**Kick-off: fire patrol robot**

Operators of industrial parks and housing estates want a wheeled robot that patrols for smoke, heat and gas, calls their control room and, on command, discharges an extinguisher at a young fire. They buy one or two at a time. Each wants its own sensors and markings, so expect changes from unit to unit. We plan for 60 a year.

**Duty**
- 8 h of patrol on one charge, at a mean draw of 170 W on 48 V.
- Unattended recharge within 5 h at the sites' docks: 8 A, contacts 52 mm apart and 566 mm above the floor.
- 2 m/s on the level, 15 % ramps, and sills and dropped kerbs of 25 mm. It must turn round in a 1.5 m aisle.
- Cameras at least 1.4 m up, looking all round without unwinding, and from 25° down to 75° up.
- Two of the sites' 1 kg powder extinguishers: 82 mm diameter, 480 mm long, 2 kg filled, 14 bar, M14 x 1.5 outlet. Aim from 10° down to 25° up.

**Limits**
- 950 mm wide in every working position, 1,100 mm long, 1,950 mm high, 160 kg.
- Outdoors all year, in rain.
- A push of 150 N at 1.3 m must not tip it.
- Emergency stop to ISO 13850.
- One person changes the battery and lifts no more than 15 kg.

**Money and making**
Build cost should stay under €20,000, with no more than €5,000 of product tooling in all. We are a sheet-metal and machining shop with two fitters on this job. We have no budget for moulds or press tools.

---

## What the patrol asks of the machine

I size the structure for the full 160 kg. A first estimate from size and units is 125 kg. With all the metalwork and 6.4 kg of ballast I estimate 150 kg, and use that for stability until one is weighed.

- **Ramp:** 160 × 9.81 × 0.148 = 232 N along a 15 % slope.
- **Wheel:** with the ballast the rear pair carries the most, 120 × 220 / 480 = 55 kg of 150. At the full 160 kg that is 55 / 150 × 160 / 2 = 29 kg a wheel. Sliding sideways at a friction of 0.8 gives 0.8 × 285 = 228 N at the ground.
- **Energy:** 170 W × 8 h = 1,360 Wh.
- **Tall and narrow:** cameras above 1.4 m on a base under 950 mm make tipping a main load case.

## Choices that set the layout

| Question | Chosen | Alternative | Why it loses |
|---|---|---|---|
| Wheels | Six of 200 mm | Four of 200 mm | The ramp takes 232 × 0.1 / 4 = 5.8 N m each of a 7 N m motor; six need 3.9 |
| Turning | Four steered corners | Skid steering | Scrub is about 0.8 × 2/3 × 1,570 × 0.31 = 260 N m; rated wheel torque gives 420 × 0.328 = 138 |
| Drive | Gearless hub motors | Geared 180 W motors | At 2 m/s, 180 W is only 9 N m at the wheel, whatever the gearing |
| Camera height | Fixed mast | Telescopic mast | A fixed one fits under 1,950 mm; the other adds a drive and moving cables |
| Extinguishers | Each bottle tilts with its outlet | Fixed bottles, aimed nozzle | Needs a hose or swivel that holds 14 bar and passes powder |
| Body | Folded sheet on a tube frame | Moulded shell | Needs large moulds, which the tooling limit rules out |

## Keeping six wheels down

Each side has a rocker. The rear wheel is at one end, and a free bogie with the front and middle wheels at the other. Mitre gears link the two rockers, so the hull keeps their mean angle. Polyurethane buffers end each swing at ±15°.

The bogie pivot is 160 mm above the floor, 140 mm behind the front axle and 170 mm ahead of the middle one. Peak wheel torque gives 2 × 18 / 0.1 = 360 N, or 58 N m about the pivot. The bogie's load of 47 kg resists with 47 × 9.81 × 0.14 = 65 N m, so both wheels stay down in braking. Driving off takes load from the bogie, so the drivers ramp the speed at 0.25 g at most.

The hull tips forward about these pivots, not about the front axle. I estimate 120 kg with the ballast, centred 220 mm behind the pins and 390 mm above them, so the rear wheels lift at 220 / 390 = 0.56 g. The battery sits at the rear as counterweight, between two steel ballast plates of 3.2 kg. Braking is held to 7 N m a wheel: 420 N on 150 kg is 0.29 g.

The rockers are 19 mm aluminium plate, thick against side loads. The bogie beams are 8 mm S355.

## Steered corners and one-sided wheels

A turn on the spot needs about 44° at the corners; the steering turns ±75°. The tyre's scrub lever is √(8² + 70²/8) = 26 mm, so turning at rest takes 0.8 × 285 × 0.026 = 5.9 N m. The gearmotor's 8 N m through 42/18 teeth gives 18 N m after losses. Each spindle runs in two 32005 tapered roller bearings, back to back.

An L-shaped carrier, 56 x 7.9 mm, holds the wheel from one side. Side force and weight bend it by 228 × 0.2 + 285 × 0.046 = 59 N m. Over 588 mm³ that is 100 MPa, and about 120 MPa at the screw holes in its top, a third of S355's yield. Blows from sills, and fatigue at the holes and the bend, still have to be worked out.

The middle wheels use the same carrier and cover on a plain block.

## Head and extinguisher pods

| Axis | Needed | Given |
|---|---|---|
| Pan | about 0.2 N m to reach 60°/s in 0.1 s | 3 N m, cross roller bearing |
| Tilt | 1 kg at 50 mm off the axis: 0.5 N m | 2 N m, 6803 bearings |
| Pod | 3.7 kg at 100 mm off the pivot: 3.6 N m | 15 N m |

The pan actuator is hollow and takes a slip ring, so the head turns without end. Neither head actuator has a brake.

A self-locking 500 N push rod tilts each pod by a 40 mm lever. People will lean on the pods, so a friction clutch slips at 16 N m. A 10 mm pin then meets the end of a window in the bracket. Before aiming, the rod runs to both ends and the stops bring a slipped pod back into step. Sideways aim comes from turning the robot.

## Pieces and how the shop makes them

| Family | Material | Process and what it asks |
|---|---|---|
| Frame tubes, 28.6 mm square | S235 | Sawn, welded; rivet nuts for blind threads |
| Bogie beams, carriers | S355 | Laser-cut, carriers also bent; seats and dowel holes machined afterwards |
| Rockers | 6061-T6 | Routed; both pivot seats bored in one set-up |
| Ballast plates, 19 mm | S235 | Sawn from flat bar, drilled |
| Steering housings, leg blocks | 6061-T6 | Milled in two set-ups |
| Half shafts, pins | 42CrMo4 | Turned |
| Steering gears, pinions | 16MnCr5 | Hobbed, case-hardened, bores ground last |
| Hood, nose, mast walls | DC01, 1.5 mm | Laser-cut, folded, welded |
| Side panels, top cover, trays | 5052, 1.5 and 3 mm | Laser-cut, folded |
| Head shell, pod noses, console | PA12 | Nylon powder printing; no mould |

Hub motors, gearmotors, actuators, battery, drivers, computers, sensors and lamps are bought.

## Cables and rain

Wheel cables plug in at the keel and hang in loops beside the pivots. The motor plug is 12 mm over all and passes the carrier's 13.3 x 16.3 mm axle hole, so a wheel comes off without cutting its lead. The outlets screw straight onto the extinguisher valves; there are no hoses.

The hull sheds water and drains through the keel. The small units there stand on 6 mm spacers.

## Building and servicing it

1. Weld and coat frame, mast and bumper.
2. Build wheel modules, head and pods aside.
3. Fit the differential, keel and driver tray, then side panels, computer tray and running gear.
4. Fit mast, rear box, top cover, pods, detector and head.
5. Close nose, hood and tail.
6. Screw in the ballast through the battery's door, slide in the battery and load the extinguishers last.

The battery leaves by a door in the tail, on rails 275 mm above the floor. The computer tray leaves through a side hatch. Each extinguisher is drawn out forward by its nose.

## Check against the brief

- **8 h patrol:** met only with a new, warm pack: its 16 cells give 51.2 V, and 51.2 × 30 / 170 = 9.0 h. Missed once age or cold has taken about 11 % of it. It needs a 34 Ah pack in the same case, as the bay takes no larger one: 51.2 × 34 / 170 = 10.2 h leaves 22 % for both, to be tested in winter. Wear alone takes 20 % by the end of a pack's usual life, so it must be replaced sooner.
- **Recharge in 5 h:** to be tested; 30 Ah / 8 A = 3.75 h before the current tapers, or 4.25 h with 34 Ah. What the robot draws at the dock comes off the 8 A: 1.2 A would make that 34 / 6.8 = 5 h. The test must include frost, as LiFePO4 cells mustn't be charged below 0 °C. For that the pack needs a heater, which isn't in the model yet and also draws on the 8 A.
- **Dock contacts:** met, 52 mm apart at 566 mm.
- **2 m/s:** met, 250 rpm gives 2.6 m/s.
- **15 % ramp:** met, 3.9 of 7 N m.
- **25 mm sills:** to be tested. I estimate 8 N m a wheel at 30 mm, against an 18 N m peak.
- **1.5 m aisle:** met, the bumper's corners sweep 1.21 m.
- **Cameras:** met. The lower lens is at 1.60 m at full down tilt; pan is endless, tilt 30° down to 90° up.
- **Extinguishers:** met, rings bored 83.2 mm; aim 15° down to 30° up.
- **Size:** met: 847 mm at the worst steering angle, 985 mm long, 1,739 mm high with the head part-tilted.
- **160 kg:** 150 kg estimated, 152 kg with the larger pack; to be weighed.
- **150 N push:** met on the level, by estimate: 120 × 9.81 × 0.220 / 1.14 = 227 N. Facing down a 15 % ramp it isn't shown yet: 120 × 9.81 × (0.218 − 0.058) / 1.14 = 165 N. Without the ballast the hull has 114 kg, centred 206 mm behind the pins and 396 mm above them, and the ramp leaves only 114 × 9.81 × (0.204 − 0.059) / 1.14 = 142 N. 165 N is barely a tenth to spare on an estimated centre, so the size of the plates is settled once the robot has been weighed.
- **Emergency stop:** to be assessed. Three buttons in series cut both channels of a safety relay: one behind the mast, one on the tail and one on the nose, 604 mm up. With the first two alone, someone in front of the robot would have to reach past the mast. The chain's performance level has to be worked out, and the buttons still lack their yellow background.
- **Rain:** to be tested; the hull isn't tight.
- **Summer heat:** not shown; the temperature at the computers and drivers in full sun has to be worked out.
- **Battery lift:** met with 30 Ah, 13 kg. The 34 Ah pack is to be weighed: 13 × 34 / 30 = 14.7 kg is only scaled up.
- **60 a year, build cost and tooling:** not costed. Folded sheet, printed covers, gearless motors and shared wheel parts serve them. Before release I need prices for bought and printed parts, the fitters' hours and the cost of the frame's welding jig.
- **Changes from unit to unit:** markings go on a screwed badge plate. Added sensors are open: all eight 12 V fuses are taken, so they need a further branch.

Weak spots I accept: it can't climb a full kerb, and the suspension has no dampers. The jet is short, probably under 10 m; its reach has to be measured, and the buyers must still be asked how close to a fire they would send the robot.

One I don't accept: it looks for gas and isn't explosion-proof. Propane gathers at the floor, where the sensor in the mast, 1.05 m up, would miss it; so a second one hangs under the keel, 0.25 m up. Well below the explosive limit the robot must call the control room and cut itself off from battery and dock. The cut-off is missed: only the key switches the battery off, and the dock feeds the 48 V rail past it. What opens both leads without a spark, and still lets a flat robot charge, has to be worked out; the threshold and the sensors' delay have to be tested.

The model that follows still lacks the larger pack, its heater, the gas cut-off and the stop buttons' yellow background. I hold its release for all four. A maker must first confirm that the pack, heater included, fits the bay and stays under 15 kg.

design.py (build123d, millimetres) builds the pieces and their assembly, and ends with product, the parts list, where each made piece names the folder of its shop programs. Its other words: bodies: what moves as one, the first standing still; joins: how the copies of a body hold; joints: a tree, each at 0 in the pose drawn; stops: copies that meet at the end of a range; loops: pins that close a linkage; couples: gears, screws, belts and cables; rolls: how it runs on the floor; cables: drawn only; order: each copy with the way it comes from, and how far; show: about six seconds of the product at work; along: threaded on before the wire is fixed; yearly: how many are made in a year; spec: the ratings, loads, sizes and flows of such a product; drives: what moves each axis; tools: tool points with their payload. Part 1 of 6:

FILE: design.py
"""Six-wheel fire patrol robot. x to the right, y to the rear, z up; the origin lies on the floor under the middle axle."""
import math
from functools import cache

from build123d import *


# ---------------------------------------------------------------- sizes
# Stock
SKIN, T2, T3, T5, T6, T8, T10, T19 = 1.52, 1.9, 3.04, 4.76, 6.35, 7.94, 9.53, 19.05
TUBE, TUBE_WALL, TUBE_R = 28.575, 2.1, 3
PITCH = {3: 0.5, 4: 0.7, 5: 0.8, 6: 1, 8: 1.25, 10: 1.5, 16: 2}
CLEAR = {3: 3.4, 4: 4.5, 5: 5.5, 6: 6.6, 8: 9, 10: 11}
CLINCH_HOLE = {4: 5.4, 5: 6.4, 6: 8.7}
RIVET_HOLE, RIVET_HEAD = 7, 8  # M5 rivet nut with a small countersunk head
DOWEL, DOWEL_TIGHT, DOWEL_FREE = (5, 14), 4.98, 5.02  # ISO 2338, and its two reamed holes
EDGE_BREAK = 0.4
SIDES = (-1, 1)
X, Y, Z = Vector(1, 0, 0), Vector(0, 1, 0), Vector(0, 0, 1)

# Frame, by its outer faces
FRAME_X, FRAME_Y, FRAME_LOW, FRAME_TOP = 176, 389, 382, 708
RAIL_X, POST_Y, RAIL_END = FRAME_X - TUBE / 2, FRAME_Y - TUBE / 2, FRAME_Y - TUBE
LOWER_Z, UPPER_Z, POST_FOOT = FRAME_LOW + TUBE / 2, FRAME_TOP - TUBE / 2, 332
KNEE_Y, SLOPE = -278, 25
FRONT_CROSS_Z, REAR_CROSS_Z, TOP_CROSS_Y = (472, 636), (526, UPPER_Z), (-256, -140, 60)
PANEL_SCREW_X, APRON_SCREW_Z, WAIST_SCREW_Y, KEEL_SCREW_Y = 75, (422, 473), (-310, -130, 320), (-339, -290, -105, -35, 150, 290)

# Hull
WAIST_X, WAIST_TOP, SHOULDER_X, SHOULDER_LOW, SHOULDER_Z = FRAME_X + SKIN, 508, 215, 536, FRAME_TOP + SKIN
NOSE_Y, APRON_Y, CORNER_Y, DECK_EDGE = -FRAME_Y - SKIN, -FRAME_Y - 2 * SKIN, -353, 112
KEEL_X, KEEL_Z, KEEL_TOP_X = 100, 270, 138
KEEL_JOINT, DRAIN_X, DRAIN_Y = -72, 60, (-370, -235, -110, 0, 140, 250, 372)
SOCKET_Y, SOCKET_Z, WHEEL_SOCKETS = (-45, -5, 35, 75, 115, -350, -310), 325, (1, 2, 3)  # five motors and two sensors a side
SOCKET_D, SOCKET_BACK, SOCKET_THREAD, PLUG_L = 17, T3 + 12, (6, 14), 40  # M17 x 1 circular connectors
WHEEL_PLUG_D = 12  # it passes the carrier's axle hole and the axle nut
HATCH, HATCH_COVER, HATCH_Y, FRONT_HATCH_Y, HATCH_Z, HATCH_SCREWS = (252, 138), (288, 154), 232, -150, 616, (270, 110)
CONSOLE_X, CONSOLE_Y, CONSOLE_LOW, CONSOLE_TOP = 51, -408, 456, 636
RECESS_X, RECESS_LOW, RECESS_TOP, RECESS_BACK = 47, 510, 576, -332
DISPLAY_Z, SCANNER_Y, CONSOLE_SCREWS = 606, -377, [(s * 44, z) for s in SIDES for z in (495, 588)]
DISPLAY_BODY, DISPLAY_PLAY = (76, 34), 0.6
KNOB_Y, KNOB_Z, SPOT_X, SPOT_Z = -110, 620, 191, 553
STOP_BUTTON_Y, REAR_BUTTON_Z, NOSE_BUTTON = 110, 644, (104, 604)  # one stop button stands behind the mast, clear of the pods, one on the rear panel and one on the nose
LAMP_X, LAMP_W, LAMP_H, LAMP_FOOT_Y, LAMP_PIVOT, LAMP_SCREW_X = 177, 82, 64, -340, 44, (RAIL_X - 7, RAIL_X + 7)
CONTACT, CONTACT_X, CONTACT_SEAT = (40, 24, 6), 26, 11
FAN_Z, FAN_HOLES, VENT_X, VENT_Z, VENT_SLOTS, VENT_PITCH, REAR_BUTTON_X = 635, 71.5, 50, 450, 6, 9, 130
CHARGE_Z, CHARGE_REACH, CHARGE_HAT, CHARGE_SCREW_X = 566, 45, (66, 87, 516, 588), 52  # the bracket's half widths over webs and feet, its bottom and top
DOCK_CAMERA_X, REAR_SENSOR_X, REAR_SENSOR_Z = 70, 195, 560
DOORWAY_X, DOORWAY_TOP, DOOR_X, DOOR_TOP, DOOR_SCREW_X, DOOR_SCREW_Z = 96, 508, 122, 514, 110, (345, 497)

# Hood and top cover
TOP_Z, TOP_X, BEVEL_X, BEVEL_Z, CREASE_Y, HOOD_SLOPE = 835, 111, 138, 812, -131, 22.5
SPINE_X, BROW_Y, WING_X, WING_Y, HOOD_CORNER_X, CHIN_X, CHEEK_X = 46, -330, 127, -285, 149, 56, 86
HOOD_SCREW_X, HOOD_SCREW_Y, BRIDGE_X, SPEAKER_Y, SPEAKER_D = 93, (-268, -215, -178), 107, -236, 56
COVER_REAR, COVER_FOOT_Y, COVER_SCREW_Y = 195, 146, -118
FLOOR_TONGUE, DAM, DAM_X, DAM_Y = (134, 175), 10, 135, (CREASE_Y + 3, COVER_REAR - 3)  # the rain lap under the top cover
SEAT_Z, SEAT_Y, LIDAR_Y, LIDAR_D, LIDAR_H = 852, -243, -193, 109, 81
BADGE, BADGE_SCREWS = (72, 64), (56, 44)

# Rear box
BOX_X, BOX_Y, BOX_HALF, BOX_CORNER, BOX_LOW, BOX_TOP = 171, 302, 84, 18, SHOULDER_Z + T3, 912
LID_LOW, LID_BEVEL, LID_TOP, LID_GAP, LID_SCREW_Y, LID_SCREW_Z, BOX_SCREW_Y = 884, 16, 935, 0.4, 36, 898, (255, 316)

# Bumper
BUMPER_W, BUMPER_H, BUMPER_WALL, BUMPER_Y, BUMPER_Z = 50.8, 25.4, 3, -507, 343  # a front tyre clears it with rocker and bogie both on their buffers
BUMPER_STRAIGHT, BUMPER_R, BUMPER_SWEEP, BUMPER_END = 135, 400, 12, 112
STAY_BOLT_Z, LUG_BOLT_X, LUG_BOLT_Y, DROP_X, RANGE_X = (345, 368), (150, 186), -437, 188, 106
CRUSH_SLEEVE, CRUSH_WALL, CRUSH_HOLE = 12.7, 1.6, 13

# Wheels and steering; u runs outward from the steering axis
TRACK, AXLE_PITCH, TYRE_D, TYRE_W, RIM_D, TOE, STEER = 640, 310, 200, 70, 146, 37, 75
AXLE_Z, AXLE_D, AXLE_FLATS = TYRE_D / 2, 16, 13
WHEEL_U, AXLE_SHOULDER, CARRIER_W, CARRIER_Z, CARRIER_PCD = 8, -42, 56, 208, 38
LEG_U, FLANGE_Z = WHEEL_U + AXLE_SHOULDER, CARRIER_Z + T8
DOWEL_SLOT = 7  # it points at the carrier's pilot, so that the dowel in it only clocks the carrier
BLOCK_IN, BLOCK_OUT, BLOCK_Y, BLOCK_LOW, BLOCK_TOP, BLOCK_R = -77, 37, 37, 226, 288, 4
SEAL_Z, LOW_BEARING_Z, TOP_BEARING_Z, GEAR_FLOOR = BLOCK_LOW, 233, 256, 271
CONE_W, CUP_W = 15, 11.5  # tapered roller bearings 32005, back to back
CONE_ABUTMENT = 30  # the largest ring on a 32005's small face that clears its cage
MODULE, GEAR_TEETH, PINION_TEETH, GEAR_Z, GEAR_W, BACKLASH = 1.5, 42, 18, 273, 13, 0.08
MOTOR_U, MOTOR_PCD, MOTOR_Z, ENCODER_HOLES = -MODULE * (GEAR_TEETH + PINION_TEETH) / 2, 35, BLOCK_TOP + T10, 22
GEAR_POCKET, PINION_POCKET, SPINDLE_TOP = 68, 34, 296
LID_SCREWS = [(u, s * 30) for u in (-69, 30) for s in SIDES]
LID_DOWELS, LID_DOWEL_DEPTH = [(-36, s * 30) for s in SIDES], 8  # they set the gears' centre distance
STOP_PINS, STOP_PIN_SEAT, STOP_PIN_DEPTH = [(27, s * 29) for s in SIDES], 7.98, 12.5
MOUNT_Z, MOUNT_BOLTS = 250, [(s * 22, t * 13) for s in SIDES for t in SIDES]
COVER_LOW, COVER_TOP, COVER_GAP, COVER_SCREW_U, COVER_SCREW_Z = 272, 386, 0.3, (-50, 20), 281
HOUSING_SCREW_Z = 262

# Rocker-bogie
# The bogie's pivot lies about as high as its axles lie from it, so that driving and braking leave both of its wheels on the floor
# It lies a little ahead of their middle, so that the bogie wheels' peak torque cannot tip the hull forward about it
PIVOT_Z, BOGIE_Y, BOGIE_Z, SWING, BUFFER_R, BUFFER_D, BOGIE_BUFFER_TURN = 452, -170, 160, 15, 65, 20, 15
MODULE_X, ROCKER_X = TRACK / 2 + BLOCK_IN, 196
HOUSING_D, HOUSING_IN, HOUSING_OUT, HOUSING_PCD = 62, 52, 10, 76
HUB_PCD, HUB_END, HUB_D, PIN_SEAT, KEY_Z = 62, 224, 44, 22, (54, 205)
MITRE_MODULE, MITRE_TEETH, MITRE_FRONT, MITRE_BACK, SHIM = 4, 20, 32, 75, 1
IDLER_PLATE_Y, TIE_PLATE_Y, IDLER_PLATE_H, IDLER_D, IDLER_JOURNAL, IDLER_PCD = 97, -56, 68, 36, 20, 50
STEADY, STEADY_PCD, PLATE_WINDOW, PLATE_WINDOW_X = 46, 44, (100, 36), 104
STUD_HOLE, POST_COLLAR, POST_L, POST_STUD, LOCKNUT_THREAD = 12.2, 18, 40, 24, 25
BOGIE_WASHER = (20.2, 32, 3)  # it covers the face of a 6205's inner ring and clears its seal
FRONT_CLAMP, REAR_CLAMP, CLAMP_H, CLAMP_PITCH, CLAMP_SPACER = (-245, 225), (240, 290), 18, 20, 28  # y and z of the motor cables' clamps

# Mast, detector and head mount
MAST_X, MAST_HALF, MAST_CORNER, MAST_Y, MAST_TOP = 76, 63, 30, -40, 1447
MAST_FOOT_Z = FRAME_TOP + T8
MAST_GAP, MAST_SEAL = 2, (3, 10)  # hood and top cover stand off the mast, and squeeze a sponge band
MAST_BOLTS = [(s * x, y) for s in SIDES for x, y in ((74, -64), (90, 0), (74, 64))]
MAST_SLOT, MAST_SLOT_Z, MAST_CABLE_Z, MAST_GROMMET = (52, 11), 1050, 1290, 14
GAS_SCREWS, GAS_POST, GAS_WINDOW, GAS_HATCH, GAS_HATCH_SCREWS, GAS_GASKET = 50, 50, (68, 90), (84, 126), (56, 110), 6
ARM_END, ARM_LOW, ARM_TOP, ARM_DEPTH, ARM_SLOTS, ARM_SLOT_PITCH = -291, 1268, 1361, 60, 9, 21
ARM_FRONT, ARM_SCREWS = -71, [(y, z) for y in (-47, -22) for z in (1238, 1374)]
ARM_TAB = 50  # the width of the top shelf's tab on the mast
DETECTOR_X, DETECTOR_YAW = -238, 4
SPIGOT, SPIGOT_WALL, COLLAR, COLLAR_WALL, COLLAR_SCREW_X, COLLAR_SCREW_Z, NECK_BORE = 44.45, 4.76, 50.8, 2.7, 14, 1456, 38
PAN_PLATE_Z, ISOLATOR_H, ISOLATORS = 1529, 50, [(s * 47, t * 42) for s in SIDES for t in SIDES]
LOCK_SCREWS = [(s * 62, -53) for s in SIDES]  # they take the straps that steady the head in transport

# Head, about the point where the pan and tilt axes cross
TILT_Z, PAN_PCD, OUTPUT_PCD, DRUM_D, DRUM_LOW, DRUM_TOP, YOKE_Z = 1651, 50, 29, 122, 1537, 1565, 1549
YOKE_X, YOKE_W, YOKE_BASE = 71, 56, 48
EAR_X, EAR_D, EAR_L, EAR_FLOOR, EAR_PCD, EAR_PORTS = YOKE_X + T5, 52, 55, 8, 37, (34, 17)
SHELL_X, SHELL_WALL, FACE_Y, BOSS_X, TRUNNION_PCD, TRUNNION_FLANGE = 68, 3, -54, 58, 34, 5
THERMAL_AT, LENS_AT, FLOOD_AT = (-21, 30), (0, -29), (36, 39)
LED_AT = [(s * 32, z) for s in SIDES for z in (-14, -47)]
FACE_SCREWS = [(s * x, z) for s in SIDES for x, z in ((52, 31), (42, -58))]
GASKET, GASKET_SEAT, GASKET_W = 1, 0.8, 3.2
NECK_CABLE_Y, NECK_SEAL = 3, (42, 58, 11)
BEZEL, TIE_MOUNT, TIE_MOUNT_Z = (32, 39), (12, 16, 12), 1611

# Pods, about their pivots; the muzzle points to -y
POD_X, POD_Z, POD_PITCH, POD_DOWN, POD_UP = 273, 768, 3, 15, 30
POD_HALF, POD_TOP_X, POD_SIDE_Z, POD_FRONT, POD_REAR, POD_NOSE = 52, 28, 12, -222, 232, 34
BOTTLE_D, POD_PAD_Y, BELLY_SCREW_X, POD_CAP_SCREWS = 82, 36, 13, [(s * 21, t * 43) for s in SIDES for t in SIDES]
POD_RING_Y = (POD_FRONT + T10 / 2, -POD_PAD_Y, POD_PAD_Y, POD_REAR - T10 / 2)
POD_DRAIN = 8
FIN_Y, FIN_SCREWS, VALVE_CABLE_Y, GROMMET, TUBE_L, NOZZLE_L = 165, (-2, 28), -68, 10, 152, 70
BRACKET_X, SHELF_Z = 180, 764
BRACKET_SCREW_IN, BRACKET_SCREW_Y = 6, (-180, -95, -40, -16, 16, 40)  # inboard of the rail's middle, for a long heel against the pod's overhang
POD_ARM_X, LEVER_R, EYE_W, ANCHOR_Y, ANCHOR_Z, ROD_CABLE = BRACKET_X + 6, 40, 12, -205, 734, (197.5, -250)
# The slip clutch, from the arm's inner face outward: circlip DIN 471 25 x 1.2, shim, disc spring DIN 2093 C 50, lever, lining
CLUTCH_HUB, CLUTCH_D, CLIP_Z, CLIP_T, CLIP_GROOVE, DISC_T, DISC_H, LINING_T = 25, 50, 2, 1.2, (23.9, 1.3), 1.25, 1.65, 1.5
DISC_Z = CLIP_Z + CLIP_T + SHIM
LEVER_Z = DISC_Z + DISC_H
FLANGE_FACE = LEVER_Z + T5 + LINING_T
POD_STOP_R, POD_STOP_PIN, POD_STOP_SEAT = 48, (10, 45), 9.98
ROD_X = POD_ARM_X + LEVER_Z + T5 + EYE_W / 2
OUTLET_SEAL, SEAL_SEAT, BOTTLE_PAD, PAD_SEAT = 2, 1.65, 6, 4  # thickness, free and squeezed
VALVE_THREAD, VALVE_COLLAR, VALVE_FLAT, OUTLET_ROOT_D, OUTLET_THREAD, OUTLET_FLOOR, TUBE_FLOOR = 14, 26, 10, 20, 6.5, 9, 14

# Equipment
# The battery lies at the rear, as the counterweight that keeps the hull from tipping forward about the bogie pins
BATTERY, BATTERY_Y, BATTERY_Z, BATTERY_SCREWS = (185, 245, 230), 250, KEEL_Z + T3 + T2, [(s * 80, t * 95) for s in SIDES for t in SIDES]
BATTERY_RAIL, BATTERY_PLAY = (28, 276, 16), 0.75
# The ballast keeps a push from tipping the hull down a ramp; its plates stand beside the battery, against the lower rails and the rear posts
BALLAST, BALLAST_AT, BALLAST_X, BALLAST_SCREW_Y = (180, 120), (294, 444), FRAME_X - TUBE - T19, 220
BALLAST_HOLES = [(BALLAST_SCREW_Y, LOWER_Z), (WAIST_SCREW_Y[2], LOWER_Z), (POST_Y, 480)]
LOW_GAS_D, LOW_GAS_BACK, LOW_GAS_AT = 20, 30, (13, -115)  # the sensor for heavy gas, through the keel's floor
BATTERY_SOCKET, DOCK, DOCK_BLADE, DOCK_PIN_X, DOCK_SCREW_X, DOCK_Z = (72, 22, 10), (100, 52, 26), (36, 8, 6), 28, 35, 320
DOCK_Y = BATTERY_Y - BATTERY[1] / 2 - BATTERY_SOCKET[2]
KEEL_UNITS = {"Lamp and sensor module": (-354, 90), "Converter 12 V": (-280, 90), "Converter 24 V": (-190, 90), "Contactor": (-22, 70), "Precharger": (36, 44)}  # y, screw pitch
KEEL_LIFT = 6  # the keel drains under its units
TRAY_X, TRAY_Y, TRAY_HALF, TRAY_POST_Y, TRAY_POST_H, DRIVER_WAY = 174, 232, 120, (130, 334), 130, 11
TRAY_Z = FRAME_LOW + TUBE
UPPER_TRAY_Z, ROOF_Z = TRAY_Z + TRAY_POST_H, TRAY_Z + T3 + TRAY_POST_H
DRIVER_X, DRIVER_Y, DRIVER_HALF, DRIVER_POST_Y, DRIVER_SCREWS, BUSBAR = (-100, -50, 0, 50, 100), -225, 88, (-262, -150), 120, (216, 12)
ROOF_Y, ROOF_LIP, FUSES_Y, FUSES_SCREWS = (-316, -122), (120, 12), -165, 90
TRAY_UNITS = {"Navigation computer": (-68, 280, 120), "Network switch": (82, 305, 80), "Inertial sensor": (-100, 192, 26), "Safety relay": (-108, 141, 60), "Branch fuses": (80, 135, 90)}  # x, y, screw pitch
BOX_UNITS = {"Video computer": (-68, 325, 70), "Radio router": (68, 325, 70)}
BOARD, BOARD_AT, BOARD_HOLES, BOARD_LIFT = (130, 104), (78, 210), (120, 94), 8
BOARD_COVER, BOARD_POST_H = (146, 120, 10), 80
BOARD_PLUGS = {"left push rod": (-48, -44), "left valve": (-32, -43), "pan": (-14, -44), "tilt": (13, -44), "right valve": (30, -43), "right push rod": (47, -44),
               "supply": (-50, 44), "relay": (-34, 44), "drivers": (-15, 44), "key": (12, 43), "stop": (23, 43), "rear stop": (32, 43), "knob": (41, 43), "computer": (48, 24), "fan": (-57, 16), "detector": (-57, 4)}


# ---------------------------------------------------------------- modelling aids
def tan(degrees):
    return math.tan(math.radians(degrees))


def facing(at, normal, across=None):
    """A place whose z axis points along the normal."""
    return Plane(at, x_dir=across, z_dir=normal).location


def circle_of(d, count=4, start=45):
    """Points on a pitch circle."""
    turns = [math.radians(start + k * 360 / count) for k in range(count)]
    return [(d / 2 * math.cos(a), d / 2 * math.sin(a)) for a in turns]


def both(points):
    """An outline that is symmetric in x, from its right half."""
    return [*points, *[(-p[0], *p[1:]) for p in reversed(points)]]


def left(points):
    return [(-p[0], *p[1:]) for p in points]


def drill(d, places, depth, above=0.0):
    """Holes that run from each place down its -z."""
    with Locations(*[p * Pos(0, 0, above) for p in places]):
        Cylinder(d / 2, depth + above, align=(Align.CENTER, Align.CENTER, Align.MAX), mode=Mode.SUBTRACT)


def tap_blind(d, places, depth):
    """Blind tapped holes: the thread, three pitches of core hole, and the drill's point."""
    core, floor = (d - PITCH[d]) / 2, depth + 3 * PITCH[d]
    hole = Solid.revolve(lathe_section([(0, 0), (d / 2, 0), (d / 2, -depth), (core, -depth), (core, -floor), (0, -floor - core / tan(70))]), 360, Axis.Z)
    add([p * hole for p in places], mode=Mode.SUBTRACT)


def chamfered(points):
    """An outline in which a corner (a, b, c) is chamfered by c."""
    out = []
    for before, (a, b, *c), after in zip([points[-1], *points], points, [*points[1:], points[0]]):
        for p in (before, after) if c else ():
            run = math.hypot(p[0] - a, p[1] - b)
            out.append((a + (p[0] - a) * c[0] / run, b + (p[1] - b) * c[0] / run))
        out += [] if c else [(a, b)]
    return out


def lathe_section(profile):
    """The half section of a round piece from its corners (radius, z[, chamfer])."""
    return Face(Wire.make_polygon([(r, 0, z) for r, z in chamfered(profile)]))


def rounded(points, r):
    """A flat outline with all of its corners rounded."""
    face = Face(Wire.make_polygon(points))
    face = face if face.normal_at().Z > 0 else Face(Wire.make_polygon(points[::-1]))
    return face.fillet_2d(r, face.vertices())


def folded(t, facets, inside, r=None, relief=0):
    """Sheet t thick, folded from flat facets. The facets are the corners of its outer face, and the metal of the first lies toward
    the point `inside`. Each further facet hangs by its first edge on an earlier one, with an inner bend radius r; other shared edges are open seams.
    Each bend stops `relief` short of its ends."""
    # Seams that are welded shut and ground flush are drawn as they come off the brake
    r = r or t
    rings = [[Vector(p) for p in f] for f in facets]
    normal = lambda ring: sum((a.cross(b) for a, b in zip(ring, ring[1:] + ring[:1])), Vector()).normalized()
    find = lambda ring, a, b: next((k for k in range(len(ring)) if (ring[k] - a).length + (ring[(k + 1) % len(ring)] - b).length < 1e-3), None)
    if normal(rings[0]).dot(Vector(inside) - rings[0][0]) > 0:
        rings[0].reverse()
    hinges = []
    for i, ring in enumerate(rings[1:], 1):
        if any(find(other, ring[0], ring[1]) is not None for other in rings[:i]):
            ring[:] = [ring[1], ring[0], *ring[:1:-1]]
        hinges.append(next((j, k, i) for j in range(i) if (k := find(rings[j], ring[1], ring[0])) is not None))
    normals, flats, bends = [normal(ring) for ring in rings], [], {}
    for i, ring in enumerate(rings):
        edges = [(a, (b - a).normalized(), b) for a, b in zip(ring, ring[1:] + ring[:1])]
        back = [0.0] * len(ring)
        for k, (a, way, b) in enumerate(edges):
            for j in (j for j, other in enumerate(rings) if j != i and find(other, b, a) is not None):
                angle = normals[i].get_angle(normals[j])
                convex = normals[i].cross(normals[j]).dot(way) > 0
                if (i, k, j) in hinges or k == 0 and any(h[0] == j and h[2] == i for h in hinges):
                    back[k], bends[i, j] = (r + t * convex) * tan(angle / 2), (angle, convex)
                    for m, (c, other_way, _) in enumerate(edges):  # what runs on in line with a bend stays clear of it
                        if m != k and other_way.dot(way) > 0.9999 and (c - a).cross(way).length < 1e-3:
                            back[m] = back[k] + t
                else:
                    back[k] = max(back[k], t * convex * tan(angle / 2) + 0.3)
        lines = [(a + normals[i].cross(way) * s, way) for (a, way, _), s in zip(edges, back)]
        ends = []
        for k, ((p, u), (q, v)) in enumerate(zip([lines[-1], *lines], lines)):
            turn = u.cross(v).dot(normals[i])
            meet = p + u * ((q - p).cross(v).dot(normals[i]) / turn) if abs(turn) > 1e-6 else None
            ends.append((meet, meet) if meet is not None else (p + u * (ring[k] - p).dot(u), q))
        flats.append([(ends[k][1], ends[(k + 1) % len(ring)][0]) for k in range(len(ring))])
    solids = []
    for flat, n in zip(flats, normals):
        corners = [p for edge in flat for p in edge]
        corners = [p for p, q in zip(corners, corners[1:] + corners[:1]) if (p - q).length > 1e-6]
        solids.append(Solid.extrude(Face(Wire.make_polygon(corners)), -n * t))
    for j, k, i in hinges:
        (a, b), (d, c), (angle, convex), n = flats[j][k], flats[i][0], bends[j, i], normals[j]
        way = (b - a).normalized()
        a, b = a + way * (max(0, (c - a).dot(way)) + relief), a + way * (min((b - a).length, (d - a).dot(way)) - relief)
        edge = Face(Wire.make_polygon([a, b, b - n * t, a - n * t]))
        solids.append(Solid.revolve(edge, angle, Axis(a - n * (r + t), way) if convex else Axis(a + n * r, -way)))
    return solids[0].fuse(*solids[1:], tol=1e-4).clean()


def window(place, shape, depth=4.0):
    """An opening of that shape through a sheet whose face lies at the place."""
    extrude(place * shape, depth, both=True, mode=Mode.SUBTRACT)


def slot(length, width, turn=0):
    with BuildSketch() as sketch:
        SlotOverall(length, width, rotation=turn)
    return sketch.face()


def oblong(w, h, r):
    return rounded(both([(w / 2, -h / 2), (w / 2, h / 2)]), r)


def box_section(w, h, wall, r):
    return Face(oblong(w, h, r).outer_wire(), [oblong(w - 2 * wall, h - 2 * wall, max(r - wall, 0.5)).outer_wire()])


def octagon(x, y, corner):
    return both([(x - corner, -y), (x, corner - y), (x, y - corner), (x - corner, y)])


UP, DOWN = (Align.CENTER, Align.CENTER, Align.MIN), (Align.CENTER, Align.CENTER, Align.MAX)
FLIP = Rot(180, 0, 0)


# ---------------------------------------------------------------- faces of the hull, and where its screws sit
def slope_z(y, lift=SKIN):
    """The sloping shoulder in front of the knee."""
    return FRAME_TOP + (y - KNEE_Y) * tan(SLOPE) + lift / math.cos(math.radians(SLOPE))


def hood_z(y, sink=0.0):
    return TOP_Z + (y - CREASE_Y) * tan(HOOD_SLOPE) - sink / math.cos(math.radians(HOOD_SLOPE))


def on_slope(x, y):
    return Pos(x, y, slope_z(y)) * Rot(SLOPE, 0, 0)


def on_hood(x, y):
    return Pos(x, y, hood_z(y)) * Rot(HOOD_SLOPE, 0, 0)


def on_keel(s, y):
    run = Vector(s * (KEEL_TOP_X - KEEL_X), 0, FRAME_LOW - T3 - KEEL_Z)
    return facing(Vector(s * KEEL_X, y, KEEL_Z) + run * ((SOCKET_Z - KEEL_Z) / run.Z), Y.cross(run) * s, Y)


def plane_of(a, b, c):
    return Plane(a, z_dir=(Vector(b) - Vector(a)).cross(Vector(c) - Vector(a)))


def crossing(p, q, r):
    """Where three planes meet."""
    a, b, c = p.z_dir, q.z_dir, r.z_dir
    return tuple((b.cross(c) * a.dot(p.origin) + c.cross(a) * b.dot(q.origin) + a.cross(b) * c.dot(r.origin)) / a.dot(b.cross(c)))


HOOD_GAP = 2
mast_opening = [(x, MAST_Y + y, TOP_Z) for x, y in octagon(MAST_X + MAST_GAP, MAST_HALF + MAST_GAP, MAST_CORNER + MAST_GAP * (1 - tan(22.5)))]
over_slope, over_deck = Plane(on_slope(0, KNEE_Y) * Pos(0, 0, HOOD_GAP)), Plane.XY.offset(SHOULDER_Z + HOOD_GAP)
brow, wing, crease = (SPINE_X, BROW_Y, hood_z(BROW_Y)), (WING_X, WING_Y, hood_z(WING_Y)), (TOP_X, CREASE_Y, TOP_Z)
chin = (CHIN_X, -FRAME_Y + 1, slope_z(-FRAME_Y + 1, SKIN + HOOD_GAP))
bevel_end, skirt_end = (BEVEL_X, CREASE_Y, BEVEL_Z), (BEVEL_X, CREASE_Y, SHOULDER_Z + HOOD_GAP)
cheek = plane_of(brow, chin, wing)
hood_corner = crossing(cheek, plane_of(wing, crease, bevel_end), Plane.YZ.offset(HOOD_CORNER_X))
cheek_foot = crossing(cheek, over_slope, Plane.YZ.offset(CHEEK_X))
hood_knee = crossing(plane_of(hood_corner, skirt_end, cheek_foot), over_slope, over_deck)
cheek_button = Vector(crossing(cheek, Plane.YZ.offset(101), Plane.XY.offset(709)))
vent_foot, vent_top = (SPINE_X, BROW_Y + 3, hood_z(BROW_Y + 3, -4)), (SPINE_X, SEAT_Y, SEAT_Z)

badge_place = facing((0, (brow[1] + chin[1]) / 2, (brow[2] + chin[2]) / 2), X.cross(Vector(brow) - Vector(chin)), X)
badge_holes = [Pos(s * BADGE_SCREWS[0] / 2, t * BADGE_SCREWS[1] / 2) for s in SIDES for t in SIDES]
cheek_buttons = [facing((s * cheek_button.X, cheek_button.Y, cheek_button.Z), (s * cheek.z_dir.X, cheek.z_dir.Y, cheek.z_dir.Z)) for s in SIDES]
hood_screws = [on_hood(s * HOOD_SCREW_X, y) for s in SIDES for y in HOOD_SCREW_Y]
speaker_place = on_hood(0, SPEAKER_Y) * Pos(0, 0, -SKIN - T3)
cover_screws = [Pos(s * HOOD_SCREW_X, COVER_SCREW_Y, TOP_Z) for s in SIDES]
cover_feet = [Pos(s * RAIL_X, COVER_FOOT_Y, SHOULDER_Z + SKIN) for s in SIDES]
nose_screws = [facing((s * PANEL_SCREW_X, y, z), -Y) for y, z in zip((APRON_Y, NOSE_Y), FRONT_CROSS_Z) for s in SIDES]
apron_screws = [facing((s * WAIST_X, -POST_Y, z), X * s) for s in SIDES for z in APRON_SCREW_Z]
rear_screws = [facing((s * x, FRAME_Y + SKIN, z), Y) for x, z in ((PANEL_SCREW_X, REAR_CROSS_Z[1]), (RAIL_X, LOWER_Z)) for s in SIDES]
charge_feet = [facing((s * PANEL_SCREW_X, FRAME_Y + SKIN + T3, REAR_CROSS_Z[0]), Y) for s in SIDES]
door_screws = [facing((s * DOOR_SCREW_X, FRAME_Y + 2 * SKIN, z), Y) for z in DOOR_SCREW_Z for s in SIDES]
waist_screws = [facing((s * WAIST_X, y, LOWER_Z), X * s) for s in SIDES for y in WAIST_SCREW_Y]
keel_screws = [Pos(s * RAIL_X, y, FRAME_LOW - T3) * FLIP for s in SIDES for y in KEEL_SCREW_Y]
hatches = [facing((s * SHOULDER_X, y, HATCH_Z), X * s, Y) for s, y in ((-1, HATCH_Y), (1, HATCH_Y), (1, FRONT_HATCH_Y))]
hatch_holes = [Pos(s * HATCH_SCREWS[0] / 2, t * HATCH_SCREWS[1] / 2) for s in SIDES for t in SIDES]
speaker_holes = [speaker_place * Pos(s * 40, 0) for s in SIDES]
lamp_screws = [on_slope(s * x, LAMP_FOOT_Y) * Pos(0, 0, T2) for s in SIDES for x in LAMP_SCREW_X]
bracket_screws = [Pos(s * (RAIL_X - BRACKET_SCREW_IN), y, SHOULDER_Z + T5) for s in SIDES for y in BRACKET_SCREW_Y]
box_screws = [Pos(s * RAIL_X, y, BOX_LOW) for s in SIDES for y in BOX_SCREW_Y]
console_screws = [facing((x, -FRAME_Y, z), Y) for x, z in CONSOLE_SCREWS]
spot_places = [facing((s * SPOT_X, NOSE_Y + SPOT_X - WAIST_X, SPOT_Z), (s, -1, 0), Z) for s in SIDES]
stop_places = [Pos(0, STOP_BUTTON_Y, TOP_Z), facing((REAR_BUTTON_X, FRAME_Y + SKIN, REAR_BUTTON_Z), Y, X)]
nose_stop = facing((NOSE_BUTTON[0], NOSE_Y, NOSE_BUTTON[1]), -Y, X)
switch_place, knob_place = facing((-REAR_BUTTON_X, FRAME_Y + SKIN, REAR_BUTTON_Z), Y, X), facing((-SHOULDER_X, KNOB_Y, KNOB_Z), -X, Y)
fan_place, charge_place = facing((0, FRAME_Y, FAN_Z), Y, X), facing((0, FRAME_Y + SKIN + CHARGE_REACH, CHARGE_Z), Y, X)
dock_camera_place, rear_sensor_places = facing((DOCK_CAMERA_X, FRAME_Y + SKIN, REAR_BUTTON_Z), Y, X), [facing((s * REAR_SENSOR_X, FRAME_Y + SKIN, REAR_SENSOR_Z), Y, X) for s in SIDES]
vents = [facing((0, FRAME_Y + SKIN, FAN_Z), Y, X), *[facing((s * VENT_X, FRAME_Y + 2 * SKIN, VENT_Z), Y, X) for s in SIDES]]
vent_holes = [Pos(s * FAN_HOLES / 2, t * FAN_HOLES / 2) for s in SIDES for t in SIDES]
fan_screws, vent_screws = [vents[0] * p for p in vent_holes], [vent * p for vent in vents[1:] for p in vent_holes]
charge_screws = [charge_place * Pos(s * CHARGE_SCREW_X, 0, -T3) * FLIP for s in SIDES]
keel_sockets = [on_keel(s, y) for s in SIDES for y in SOCKET_Y]
wheel_sockets = [on_keel(s, SOCKET_Y[n]) for s in SIDES for n in WHEEL_SOCKETS]
other_sockets = [on_keel(s, y) for s in SIDES for n, y in enumerate(SOCKET_Y) if n not in WHEEL_SOCKETS]
drains = [Pos(s * DRAIN_X, y, KEEL_Z) * FLIP for s in SIDES for y in DRAIN_Y]
battery_screws = [Pos(x, BATTERY_Y + y, KEEL_Z) * FLIP for x, y in BATTERY_SCREWS]
ballast_screws = [facing((s * BALLAST_X, y, z), X * -s) for s in SIDES for y, z in BALLAST_HOLES]
low_gas_place = Pos(*LOW_GAS_AT, KEEL_Z) * FLIP
keel_unit_screws = [Pos(s * pitch / 2, y, KEEL_Z) * FLIP for y, pitch in KEEL_UNITS.values() for s in SIDES]
# For the cables of the push rods, the work lamps, the pods' valves and the charging contacts
grommets = [*[Pos(s * ROD_CABLE[0], ROD_CABLE[1], SHOULDER_Z) for s in SIDES], *[on_slope(s * 195, -298) for s in SIDES], *[facing((s * BEVEL_X, VALVE_CABLE_Y, POD_Z + 8), X * s) for s in SIDES],
            facing((0, FRAME_Y + SKIN, CHARGE_Z), Y)]
HULL_MIDDLE = (0, 0, 600)


# ---------------------------------------------------------------- frame
def tube(plane, length):
    extrude(plane * box_section(TUBE, TUBE, TUBE_WALL, TUBE_R), length, dir=plane.z_dir)


def along_y(y):
    return Plane((0, y, 0), x_dir=X, z_dir=Y)


def rivet_holes(places):
    drill(RIVET_HOLE, places, 4)
    with Locations(*places):
        Cone(0, RIVET_HEAD / 2, RIVET_HEAD / 2, align=DOWN, mode=Mode.SUBTRACT)


def make_lower_rail():
    with BuildPart() as rail:
        tube(along_y(-RAIL_END), 2 * RAIL_END)
        rivet_holes([facing((s * TUBE / 2, y, 0), X * s) for y in (*WAIST_SCREW_Y, BALLAST_SCREW_Y) for s in SIDES])
        rivet_holes([Pos(0, y, -TUBE / 2) * FLIP for y in KEEL_SCREW_Y])
        rivet_holes([Pos(0, y, TUBE / 2) for y in DRIVER_POST_Y + TRAY_POST_Y])
    return rail.part


RAIL_KNEE = KNEE_Y + TUBE / 2 * tan(SLOPE / 2)  # where the centre lines of the upper rail and the nose rail meet
NOSE_RAIL = (RAIL_KNEE + RAIL_END) / math.cos(math.radians(SLOPE))


def make_upper_rail():
    with BuildPart() as rail:
        tube(along_y(RAIL_KNEE - 10), RAIL_END - RAIL_KNEE + 10)
        split(bisect_by=Plane(Pos(0, RAIL_KNEE, 0) * Rot(SLOPE / 2 - 90, 0, 0)))
        rivet_holes([Pos(0, y, TUBE / 2) for y in (COVER_FOOT_Y, *BOX_SCREW_Y)])
        rivet_holes([Pos(s * BRACKET_SCREW_IN, y, TUBE / 2) for y in BRACKET_SCREW_Y for s in SIDES])  # one rail serves both sides
        drill(DRIVER_WAY, [Pos(0, y, TUBE / 2) for y in DRIVER_POST_Y + TRAY_POST_Y], TUBE)  # to the screws of the drivers' roof and the computer tray
    return rail.part


nose_rails = [Pos(s * RAIL_X, RAIL_KNEE, UPPER_Z) * Rot(SLOPE, 0, 0) for s in SIDES]


def make_nose_rail():
    with BuildPart() as rail:
        tube(along_y(-NOSE_RAIL - 10), NOSE_RAIL + 20)
        split(bisect_by=Plane(Rot(90 - SLOPE / 2, 0, 0)))
        split(bisect_by=Plane(Pos(0, -NOSE_RAIL, 0) * Rot(-90 - SLOPE, 0, 0)))
        rivet_holes([nose_rails[1].inverse() * p * Pos(0, 0, -T2 - SKIN) for p in lamp_screws[2:]])
    return rail.part


FRONT_POST = slope_z(-POST_Y, -2) - POST_FOOT


def make_front_post():
    with BuildPart() as post:
        tube(Plane.XY, FRONT_POST + 10)
        split(bisect_by=Plane(Pos(0, 0, FRONT_POST) * Rot(SLOPE, 0, 0)), keep=Keep.BOTTOM)
        rivet_holes([facing((s * TUBE / 2, 0, z - POST_FOOT), X * s) for z in APRON_SCREW_Z for s in SIDES])
        drill(CRUSH_HOLE, [facing((0, -TUBE / 2, z - POST_FOOT), -Y) for z in STAY_BOLT_Z], TUBE)
    return post.part


def make_crush_sleeve():
    """Welded into a front post, so that the bumper's bolts clamp through solid steel."""
    with BuildPart() as sleeve:
        with BuildSketch():
            Circle(CRUSH_SLEEVE / 2)
            Circle(CRUSH_SLEEVE / 2 - CRUSH_WALL, mode=Mode.SUBTRACT)
        extrude(amount=TUBE)
    return sleeve.part


def make_rear_post():
    with BuildPart() as post:
        tube(Plane.XY, FRAME_TOP - FRAME_LOW)
        rivet_holes([facing((0, TUBE / 2, LOWER_Z - FRAME_LOW), Y)])
        rivet_holes([facing((s * TUBE / 2, 0, BALLAST_HOLES[2][1] - FRAME_LOW), X * s) for s in SIDES])  # one post serves both sides
    return post.part


CROSS = 2 * (FRAME_X - TUBE)


def make_cross_tube():
    with BuildPart() as cross:
        tube(Plane.YZ.offset(-CROSS / 2), CROSS)
    return cross.part


def make_end_tube():
    """A cross tube with rivet nuts for the front and rear panels."""
    with BuildPart() as cross:
        tube(Plane.YZ.offset(-CROSS / 2), CROSS)
        rivet_holes([facing((s * PANEL_SCREW_X, -TUBE / 2, 0), -Y) for s in SIDES])
    return cross.part


def make_pivot_plate():
    """Stands between the rails and carries a rocker's bearing housing; x runs to the rear and y up."""
    low, top = TRAY_Z - PIVOT_Z, FRAME_TOP - TUBE - PIVOT_Z
    with BuildPart() as plate:
        with BuildSketch():
            Polygon((-62, low), (108, low), (108, 48), (42, 120), (42, top), (-42, top), (-42, 120), (-62, 55), align=None)
            with Locations((0, 150)):
                SlotOverall(110, 44, rotation=90, mode=Mode.SUBTRACT)
            Circle(HOUSING_D / 2, mode=Mode.SUBTRACT)
            with Locations(*circle_of(HOUSING_PCD)):
                Circle(3, mode=Mode.SUBTRACT)
            with Locations((BUFFER_R, 0)):
                Circle(STUD_HOLE / 2, mode=Mode.SUBTRACT)
        extrude(amount=T6)
    return plate.part


def cross_plate():
    with BuildSketch() as sketch:
        Rectangle(2 * (FRAME_X - T6), IDLER_PLATE_H)
        with Locations(*[(s * PLATE_WINDOW_X, 0) for s in SIDES]):
            SlotOverall(*PLATE_WINDOW, mode=Mode.SUBTRACT)
    return sketch.face()


def make_idler_plate():
    with BuildPart() as plate:
        with BuildSketch():
            add(cross_plate())
            Circle(IDLER_D / 2, mode=Mode.SUBTRACT)
            with Locations(*circle_of(IDLER_PCD)):
                Circle(3, mode=Mode.SUBTRACT)
        extrude(amount=T10)
    return plate.part


def make_tie_plate():
    """Carries the idler pin's steady."""
    with BuildPart() as plate:
        with BuildSketch():
            add(cross_plate())
            Circle(IDLER_JOURNAL / 2 + 2, mode=Mode.SUBTRACT)
            with Locations(*circle_of(STEADY_PCD)):
                Circle(2.5, mode=Mode.SUBTRACT)
        extrude(amount=T5)
    return plate.part


def make_idler_steady():
    """Is slid onto the tip of the fitted idler pin and screwed down where it lies; its wide holes take up the frame's weld distortion."""
    with BuildPart() as plate:
        with BuildSketch():
            RectangleRounded(STEADY, STEADY, 5)
            Circle(IDLER_JOURNAL / 2, mode=Mode.SUBTRACT)
            with Locations(*circle_of(STEADY_PCD)):
                Circle(CLEAR[6] / 2, mode=Mode.SUBTRACT)
        extrude(amount=T5)
    return plate.part


def make_mast_plate():
    with BuildPart() as plate:
        with BuildSketch():
            RectangleRounded(206, TOP_CROSS_Y[2] - TOP_CROSS_Y[1] - 6, 8)
            add(rounded(octagon(66, 56, 28), 6), mode=Mode.SUBTRACT)
            with Locations(*MAST_BOLTS):
                Circle(4, mode=Mode.SUBTRACT)
        extrude(amount=T8)
    return plate.part


def make_hood_bridge():
    """Stands on two cross tubes; carries the hood, the front of the top cover and the speaker."""
    front, crease_y = HOOD_SCREW_Y[0] - 10, CREASE_Y + SKIN * tan(HOOD_SLOPE / 2)
    a, b, c = [(BRIDGE_X, y, hood_z(y, SKIN)) for y in (front, CREASE_Y - 12, crease_y)]
    web = [a, b, (BRIDGE_X, b[1], FRAME_TOP), (BRIDGE_X, front + 10, FRAME_TOP)]
    tab = [left([c])[0], c, (BRIDGE_X, COVER_SCREW_Y + 11, c[2]), (-BRIDGE_X, COVER_SCREW_Y + 11, c[2])]
    with BuildPart() as bridge:
        add(folded(T3, [both([a, b, c]), web, left(web), tab], HULL_MIDDLE))
        drill(CLINCH_HOLE[5], hood_screws + cover_screws, 6)
        drill(SPEAKER_D, [speaker_place], 2, above=5)
        drill(4, speaker_holes, 2, above=5)
        window(on_hood(0, -178), oblong(130, 36, 8), 6)
        for s in SIDES:
            window(facing((s * BRIDGE_X, -195, 752), X, Y), oblong(66, 48, 12), 5)
    return bridge.part


# ---------------------------------------------------------------- panels, drawn about the robot's datum
def keel(front, rear):
    """A length of the keel; its flanges begin behind the bumper's nuts."""
    a, b = [(KEEL_X, y, KEEL_Z) for y in (front, rear)]
    z = FRAME_LOW - T3
    c, d, e = [(KEEL_TOP_X, y, z) for y in (rear, max(front, 13 - RAIL_END), front)]
    wall, flange = [a, b, c, d, *[e] * (e != d)], [d, c, (FRAME_X, c[1], z), (FRAME_X, d[1], z)]
    add(folded(T3, [both([a, b]), wall, left(wall), flange, left(flange)], HULL_MIDDLE, 4))
    for size, places in ((CLEAR[5], keel_screws), (CLEAR[6], battery_screws), (CLEAR[4], keel_unit_screws), (SOCKET_D + 0.2, keel_sockets), (8, drains)):
        if mine := [p for p in places if front < p.position.Y < rear]:
            drill(size, mine, 4)


def make_nose_pan():
    with BuildPart() as pan:
        keel(-FRAME_Y - 1, KEEL_JOINT)
        drill(LOW_GAS_D + 0.2, [low_gas_place], 4)
    return pan.part


def make_keel_pan():
    with BuildPart() as pan:
        keel(KEEL_JOINT + 0.5, FRAME_Y)
    return pan.part


def make_battery_rail():
    """The battery slides on two of them from the door onto its dock, and stays there when its screws are out. The origin lies under the screws' line."""
    (w, length, h), x = BATTERY_RAIL, BATTERY[0] / 2 + BATTERY_PLAY + T2 - BATTERY_SCREWS[-1][0]
    a, b = (x, -length / 2, 0), (x, length / 2, 0)
    side = [a, b, (x, b[1], h / 2), (x, b[1] - h, h), (x, a[1] + h, h), (x, a[1], h / 2)]
    with BuildPart() as rail:
        add(folded(T2, [[a, b, (x - w, b[1], 0), (x - w, a[1], 0)], side], (0, 0, h)))
        drill(CLEAR[6], [Pos(0, y, T2) for _, y in BATTERY_SCREWS[:2]], T2)
    return rail.part


dock = facing((0, DOCK_Y, DOCK_Z), -Y, X)
dock_holes = [Pos(s * DOCK_SCREW_X, 0, DOCK[2]) for s in SIDES]


def make_dock_bracket():
    x, y, z = DOCK[0] / 2, DOCK_Y - DOCK[2], KEEL_Z + T3
    a, b = (-x, y, z), (x, y, z)
    with BuildPart() as bracket:
        add(folded(T3, [both([b, (x, y, DOCK_Z + 15)]), [a, b, (x, y - 25, z), (-x, y - 25, z)]], (0, 0, DOCK_Z), 4))
        drill(CLEAR[5], [dock * p * Pos(0, 0, T3) for p in dock_holes], T3)
    return bracket.part


def make_ballast_plate():
    """x runs to the rear and y up from its middle; one plate serves both sides."""
    with BuildPart() as plate:
        with BuildSketch():
            RectangleRounded(*BALLAST, 4)
            with Locations(*[(y - BALLAST_AT[0], z - BALLAST_AT[1]) for y, z in BALLAST_HOLES]):
                Circle(CLEAR[5] / 2, mode=Mode.SUBTRACT)
        extrude(amount=T19)
    return plate.part


def side_panel():
    front, rear, knee = -RAIL_END + 1, FRAME_Y, KNEE_Y + 0.5
    a, b = [(WAIST_X, y, WAIST_TOP) for y in (front, rear)]
    c, d = [(SHOULDER_X, y, SHOULDER_LOW) for y in (rear, CORNER_Y + 3)]
    e, f = [(SHOULDER_X, y, SHOULDER_Z) for y in (rear, knee)]
    waist = [a, b, (WAIST_X, rear, FRAME_LOW), (WAIST_X, front, FRAME_LOW)]
    flank = [d, c, e, f, (SHOULDER_X, knee, slope_z(knee, -3.5)), (SHOULDER_X, d[1], slope_z(d[1], -0.5))]
    flare = [d, c, b, a, *[(WAIST_X + out, y, WAIST_TOP + out * (SHOULDER_LOW - WAIST_TOP) / (SHOULDER_X - WAIST_X)) for out, y in ((3, front), (8, front - 18), (34, d[1]))]]
    with BuildPart() as panel:
        add(folded(SKIN, [flank, flare, waist, [f, e, (DECK_EDGE, rear, SHOULDER_Z), (DECK_EDGE, knee, SHOULDER_Z)]], HULL_MIDDLE))
        window(facing((WAIST_X, 17, PIVOT_Z - 20), X, Y), oblong(128, 132, 10))  # lifts off over the rocker's bearing housing
        drill(CLEAR[5], waist_screws[3:], 2)
        drill(CLEAR[5], [p for p in bracket_screws + cover_feet + box_screws if p.position.X > 0], T5 + 2)
        drill(DRIVER_WAY, [Pos(RAIL_X, y, SHOULDER_Z) for y in TRAY_POST_Y], 2)  # under the top cover's foot and the box's floor
        drill(GROMMET, [grommets[1]], 2)
        window(hatches[1], oblong(*HATCH, 6))  # the computer tray slides out through it
        drill(CLINCH_HOLE[4], [hatches[1] * p for p in hatch_holes], 2)
    return panel.part


def make_hatch_cover():
    with BuildPart() as cover:
        with BuildSketch():
            RectangleRounded(*HATCH_COVER, 8)
            with Locations(*hatch_holes):
                Circle(CLEAR[4] / 2, mode=Mode.SUBTRACT)
        extrude(amount=SKIN)
    return cover.part


def make_right_panel():
    with BuildPart() as panel:
        add(side_panel())
        window(hatches[2], oblong(*HATCH, 6))  # to the 48 V fuses and the drivers
        drill(CLINCH_HOLE[4], [hatches[2] * p for p in hatch_holes], 2)
    return panel.part


def make_left_panel():
    shape = side_panel()
    with BuildPart() as panel:
        add(shape)
        mirror(about=Plane.YZ, mode=Mode.REPLACE)
        drill(22.5, [knob_place], 2)
    return panel.part

def make_nose_panel():
    """Front wall, both cheeks and the sloping shoulders in one piece."""
    corner_y = NOSE_Y + SHOULDER_X - WAIST_X
    low, top = (WAIST_X, NOSE_Y, WAIST_TOP + 2), (WAIST_X, NOSE_Y, slope_z(NOSE_Y))
    outer, knee = (SHOULDER_X, corner_y, slope_z(corner_y)), (SHOULDER_X, KNEE_Y - 1, slope_z(KNEE_Y - 1))
    front = both([(170, NOSE_Y, CONSOLE_LOW - 2), (170, NOSE_Y, WAIST_TOP - 6), low, top])
    corner = [low, top, outer, (SHOULDER_X, corner_y, SHOULDER_LOW + 1)]
    with BuildPart() as panel:
        add(folded(SKIN, [front, [*left([top]), top, outer, knee, *left([knee, outer])], corner, left(corner)], HULL_MIDDLE))
        window(facing((0, NOSE_Y, (RECESS_LOW + RECESS_TOP) / 2 - 2), -Y, X), oblong(2 * CONSOLE_X - 1, RECESS_TOP - RECESS_LOW + 11, 2))
        drill(16, [facing((0, NOSE_Y, DISPLAY_Z), -Y)], 2)
        drill(CLEAR[5], nose_screws, 4)
        drill(CLEAR[4], console_screws, 2)
        drill(CLEAR[5], lamp_screws, 4)
        drill(CLINCH_HOLE[6], spot_places, 2)
        drill(22.5, [nose_stop], 2)
        drill(GROMMET, grommets[2:4], 2)
        window(on_slope(0, -325), oblong(130, 50, 8))
    return panel.part


def make_apron():
    """The lower front plate; it laps over the nose panel and closes the keel."""
    low, top = (WAIST_X, APRON_Y, FRAME_LOW + 2), (WAIST_X, APRON_Y, WAIST_TOP - 2)
    half = [(KEEL_X, KEEL_Z), (KEEL_TOP_X, FRAME_LOW - 6), (170, FRAME_LOW - 1)]
    upper = [(172, 514), (146, 534), (79, 534), (CONSOLE_X + 3, 491), (CONSOLE_X + 3, CONSOLE_LOW - 3)]
    front = both([*[(x, APRON_Y, z) for x, z in half], low, top, *[(x, APRON_Y, z) for x, z in upper]])
    side = [low, top, (WAIST_X, -RAIL_END, top[2]), (WAIST_X, -RAIL_END, low[2])]
    with BuildPart() as apron:
        add(folded(SKIN, [front, side, left(side)], HULL_MIDDLE))
        drill(CLEAR[5], nose_screws[:2] + apron_screws, 2)
    return apron.part


def make_centre_plate():
    """A rubbing strip on the apron, under the console."""
    with BuildPart() as plate:
        with BuildSketch():
            RectangleRounded(2 * CONSOLE_X + 4, CONSOLE_LOW - 4 - KEEL_Z, 3)
        extrude(amount=T3)
    return plate.part


def keel_side(x):
    """The point of the keel's wall that lies so far out."""
    return x, KEEL_Z + (x - KEEL_X) * (FRAME_LOW - T3 - KEEL_Z) / (KEEL_TOP_X - KEEL_X)


def vent_slots(places):
    with Locations(*[(vent.position.X, vent.position.Z) for vent in places]), GridLocations(1, VENT_PITCH, 1, VENT_SLOTS):
        SlotOverall(58, 6, mode=Mode.SUBTRACT)


def make_rear_panel():
    foot = keel_side(DOORWAY_X + 12)
    outline = [(DOORWAY_X, DOORWAY_TOP), (DOORWAY_X, foot[1]), foot, keel_side(KEEL_TOP_X), (WAIST_X, FRAME_LOW - T3), (WAIST_X, WAIST_TOP), (SHOULDER_X, SHOULDER_LOW), (SHOULDER_X, SHOULDER_Z)]
    with BuildPart() as panel:
        with BuildSketch(Plane.XZ.offset(-FRAME_Y - SKIN)):
            add(rounded(both(outline), 2))
            vent_slots(vents[:1])
        extrude(amount=SKIN)
        drill(CLEAR[5], rear_screws + charge_feet, T3 + 2)
        drill(CLEAR[4], fan_screws, 2)
        drill(CLINCH_HOLE[4], door_screws, 4)
        drill(22.5, [stop_places[1], switch_place, dock_camera_place], 2)
        drill(12.2, rear_sensor_places, 2)
        drill(GROMMET, grommets[6:], 2)
    return panel.part


def make_battery_door():
    with BuildPart() as door:
        with BuildSketch(Plane.XZ.offset(-FRAME_Y - 2 * SKIN)):
            add(rounded(both([keel_side(KEEL_X), keel_side(DOOR_X), (DOOR_X, DOOR_TOP)]), 5))
            vent_slots(vents[1:])
        extrude(amount=SKIN)
        drill(CLEAR[4], door_screws, 2)
        drill(CLINCH_HOLE[4], vent_screws, 2)
    return door.part


def make_charge_bracket():
    """Stands on a tube of the frame, and holds the charging contacts out behind the tyres and the stop button."""
    (x, foot, low, top), y, base = CHARGE_HAT, charge_place.position.Y, FRAME_Y + SKIN + T3
    a, b, c, d = (x, y, low), (x, y, top), (x, base, top), (x, base, low)
    half = [[a, b, c, d], [d, c, (foot, base, top), (foot, base, low)]]
    with BuildPart() as bracket:
        add(folded(T3, [both([a, b]), *half, *map(left, half)], HULL_MIDDLE))
        drill(CLEAR[5], charge_feet, T3)
        drill(CLEAR[4], charge_screws, T3)
        window(charge_place, oblong(76, 20, 4))
    return bracket.part


def make_hood():
    """Folded from one blank; its seams are welded and ground flush."""
    notch = [(MAST_X + MAST_GAP, CREASE_Y, TOP_Z), *mast_opening[1::-1]]
    half = [[brow, wing, hood_corner, cheek_foot, chin], [wing, crease, bevel_end, hood_corner], [hood_corner, bevel_end, skirt_end], [hood_corner, skirt_end, hood_knee, cheek_foot]]
    tongue = [*left(notch[:1]), *notch, *left(notch[:0:-1])]
    with BuildPart() as hood:
        add(folded(SKIN, [both([brow, wing, crease, notch[0]]), [*left([brow]), brow, chin, *left([chin])], tongue, *half, *map(left, half)], (0, -200, 720), relief=1))
        # Both openings lie under the roof of the lidar's seat; what rains into its slots runs off down the hood
        drill(SPEAKER_D, [on_hood(0, SPEAKER_Y)], 2)
        window(on_hood(0, LIDAR_Y + 17), oblong(24, 54, 8))
        drill(CLEAR[5], hood_screws, 2)
        drill(CLINCH_HOLE[4], [badge_place * p for p in badge_holes], 2)
        drill(12.2, cheek_buttons, 2)
    return hood.part
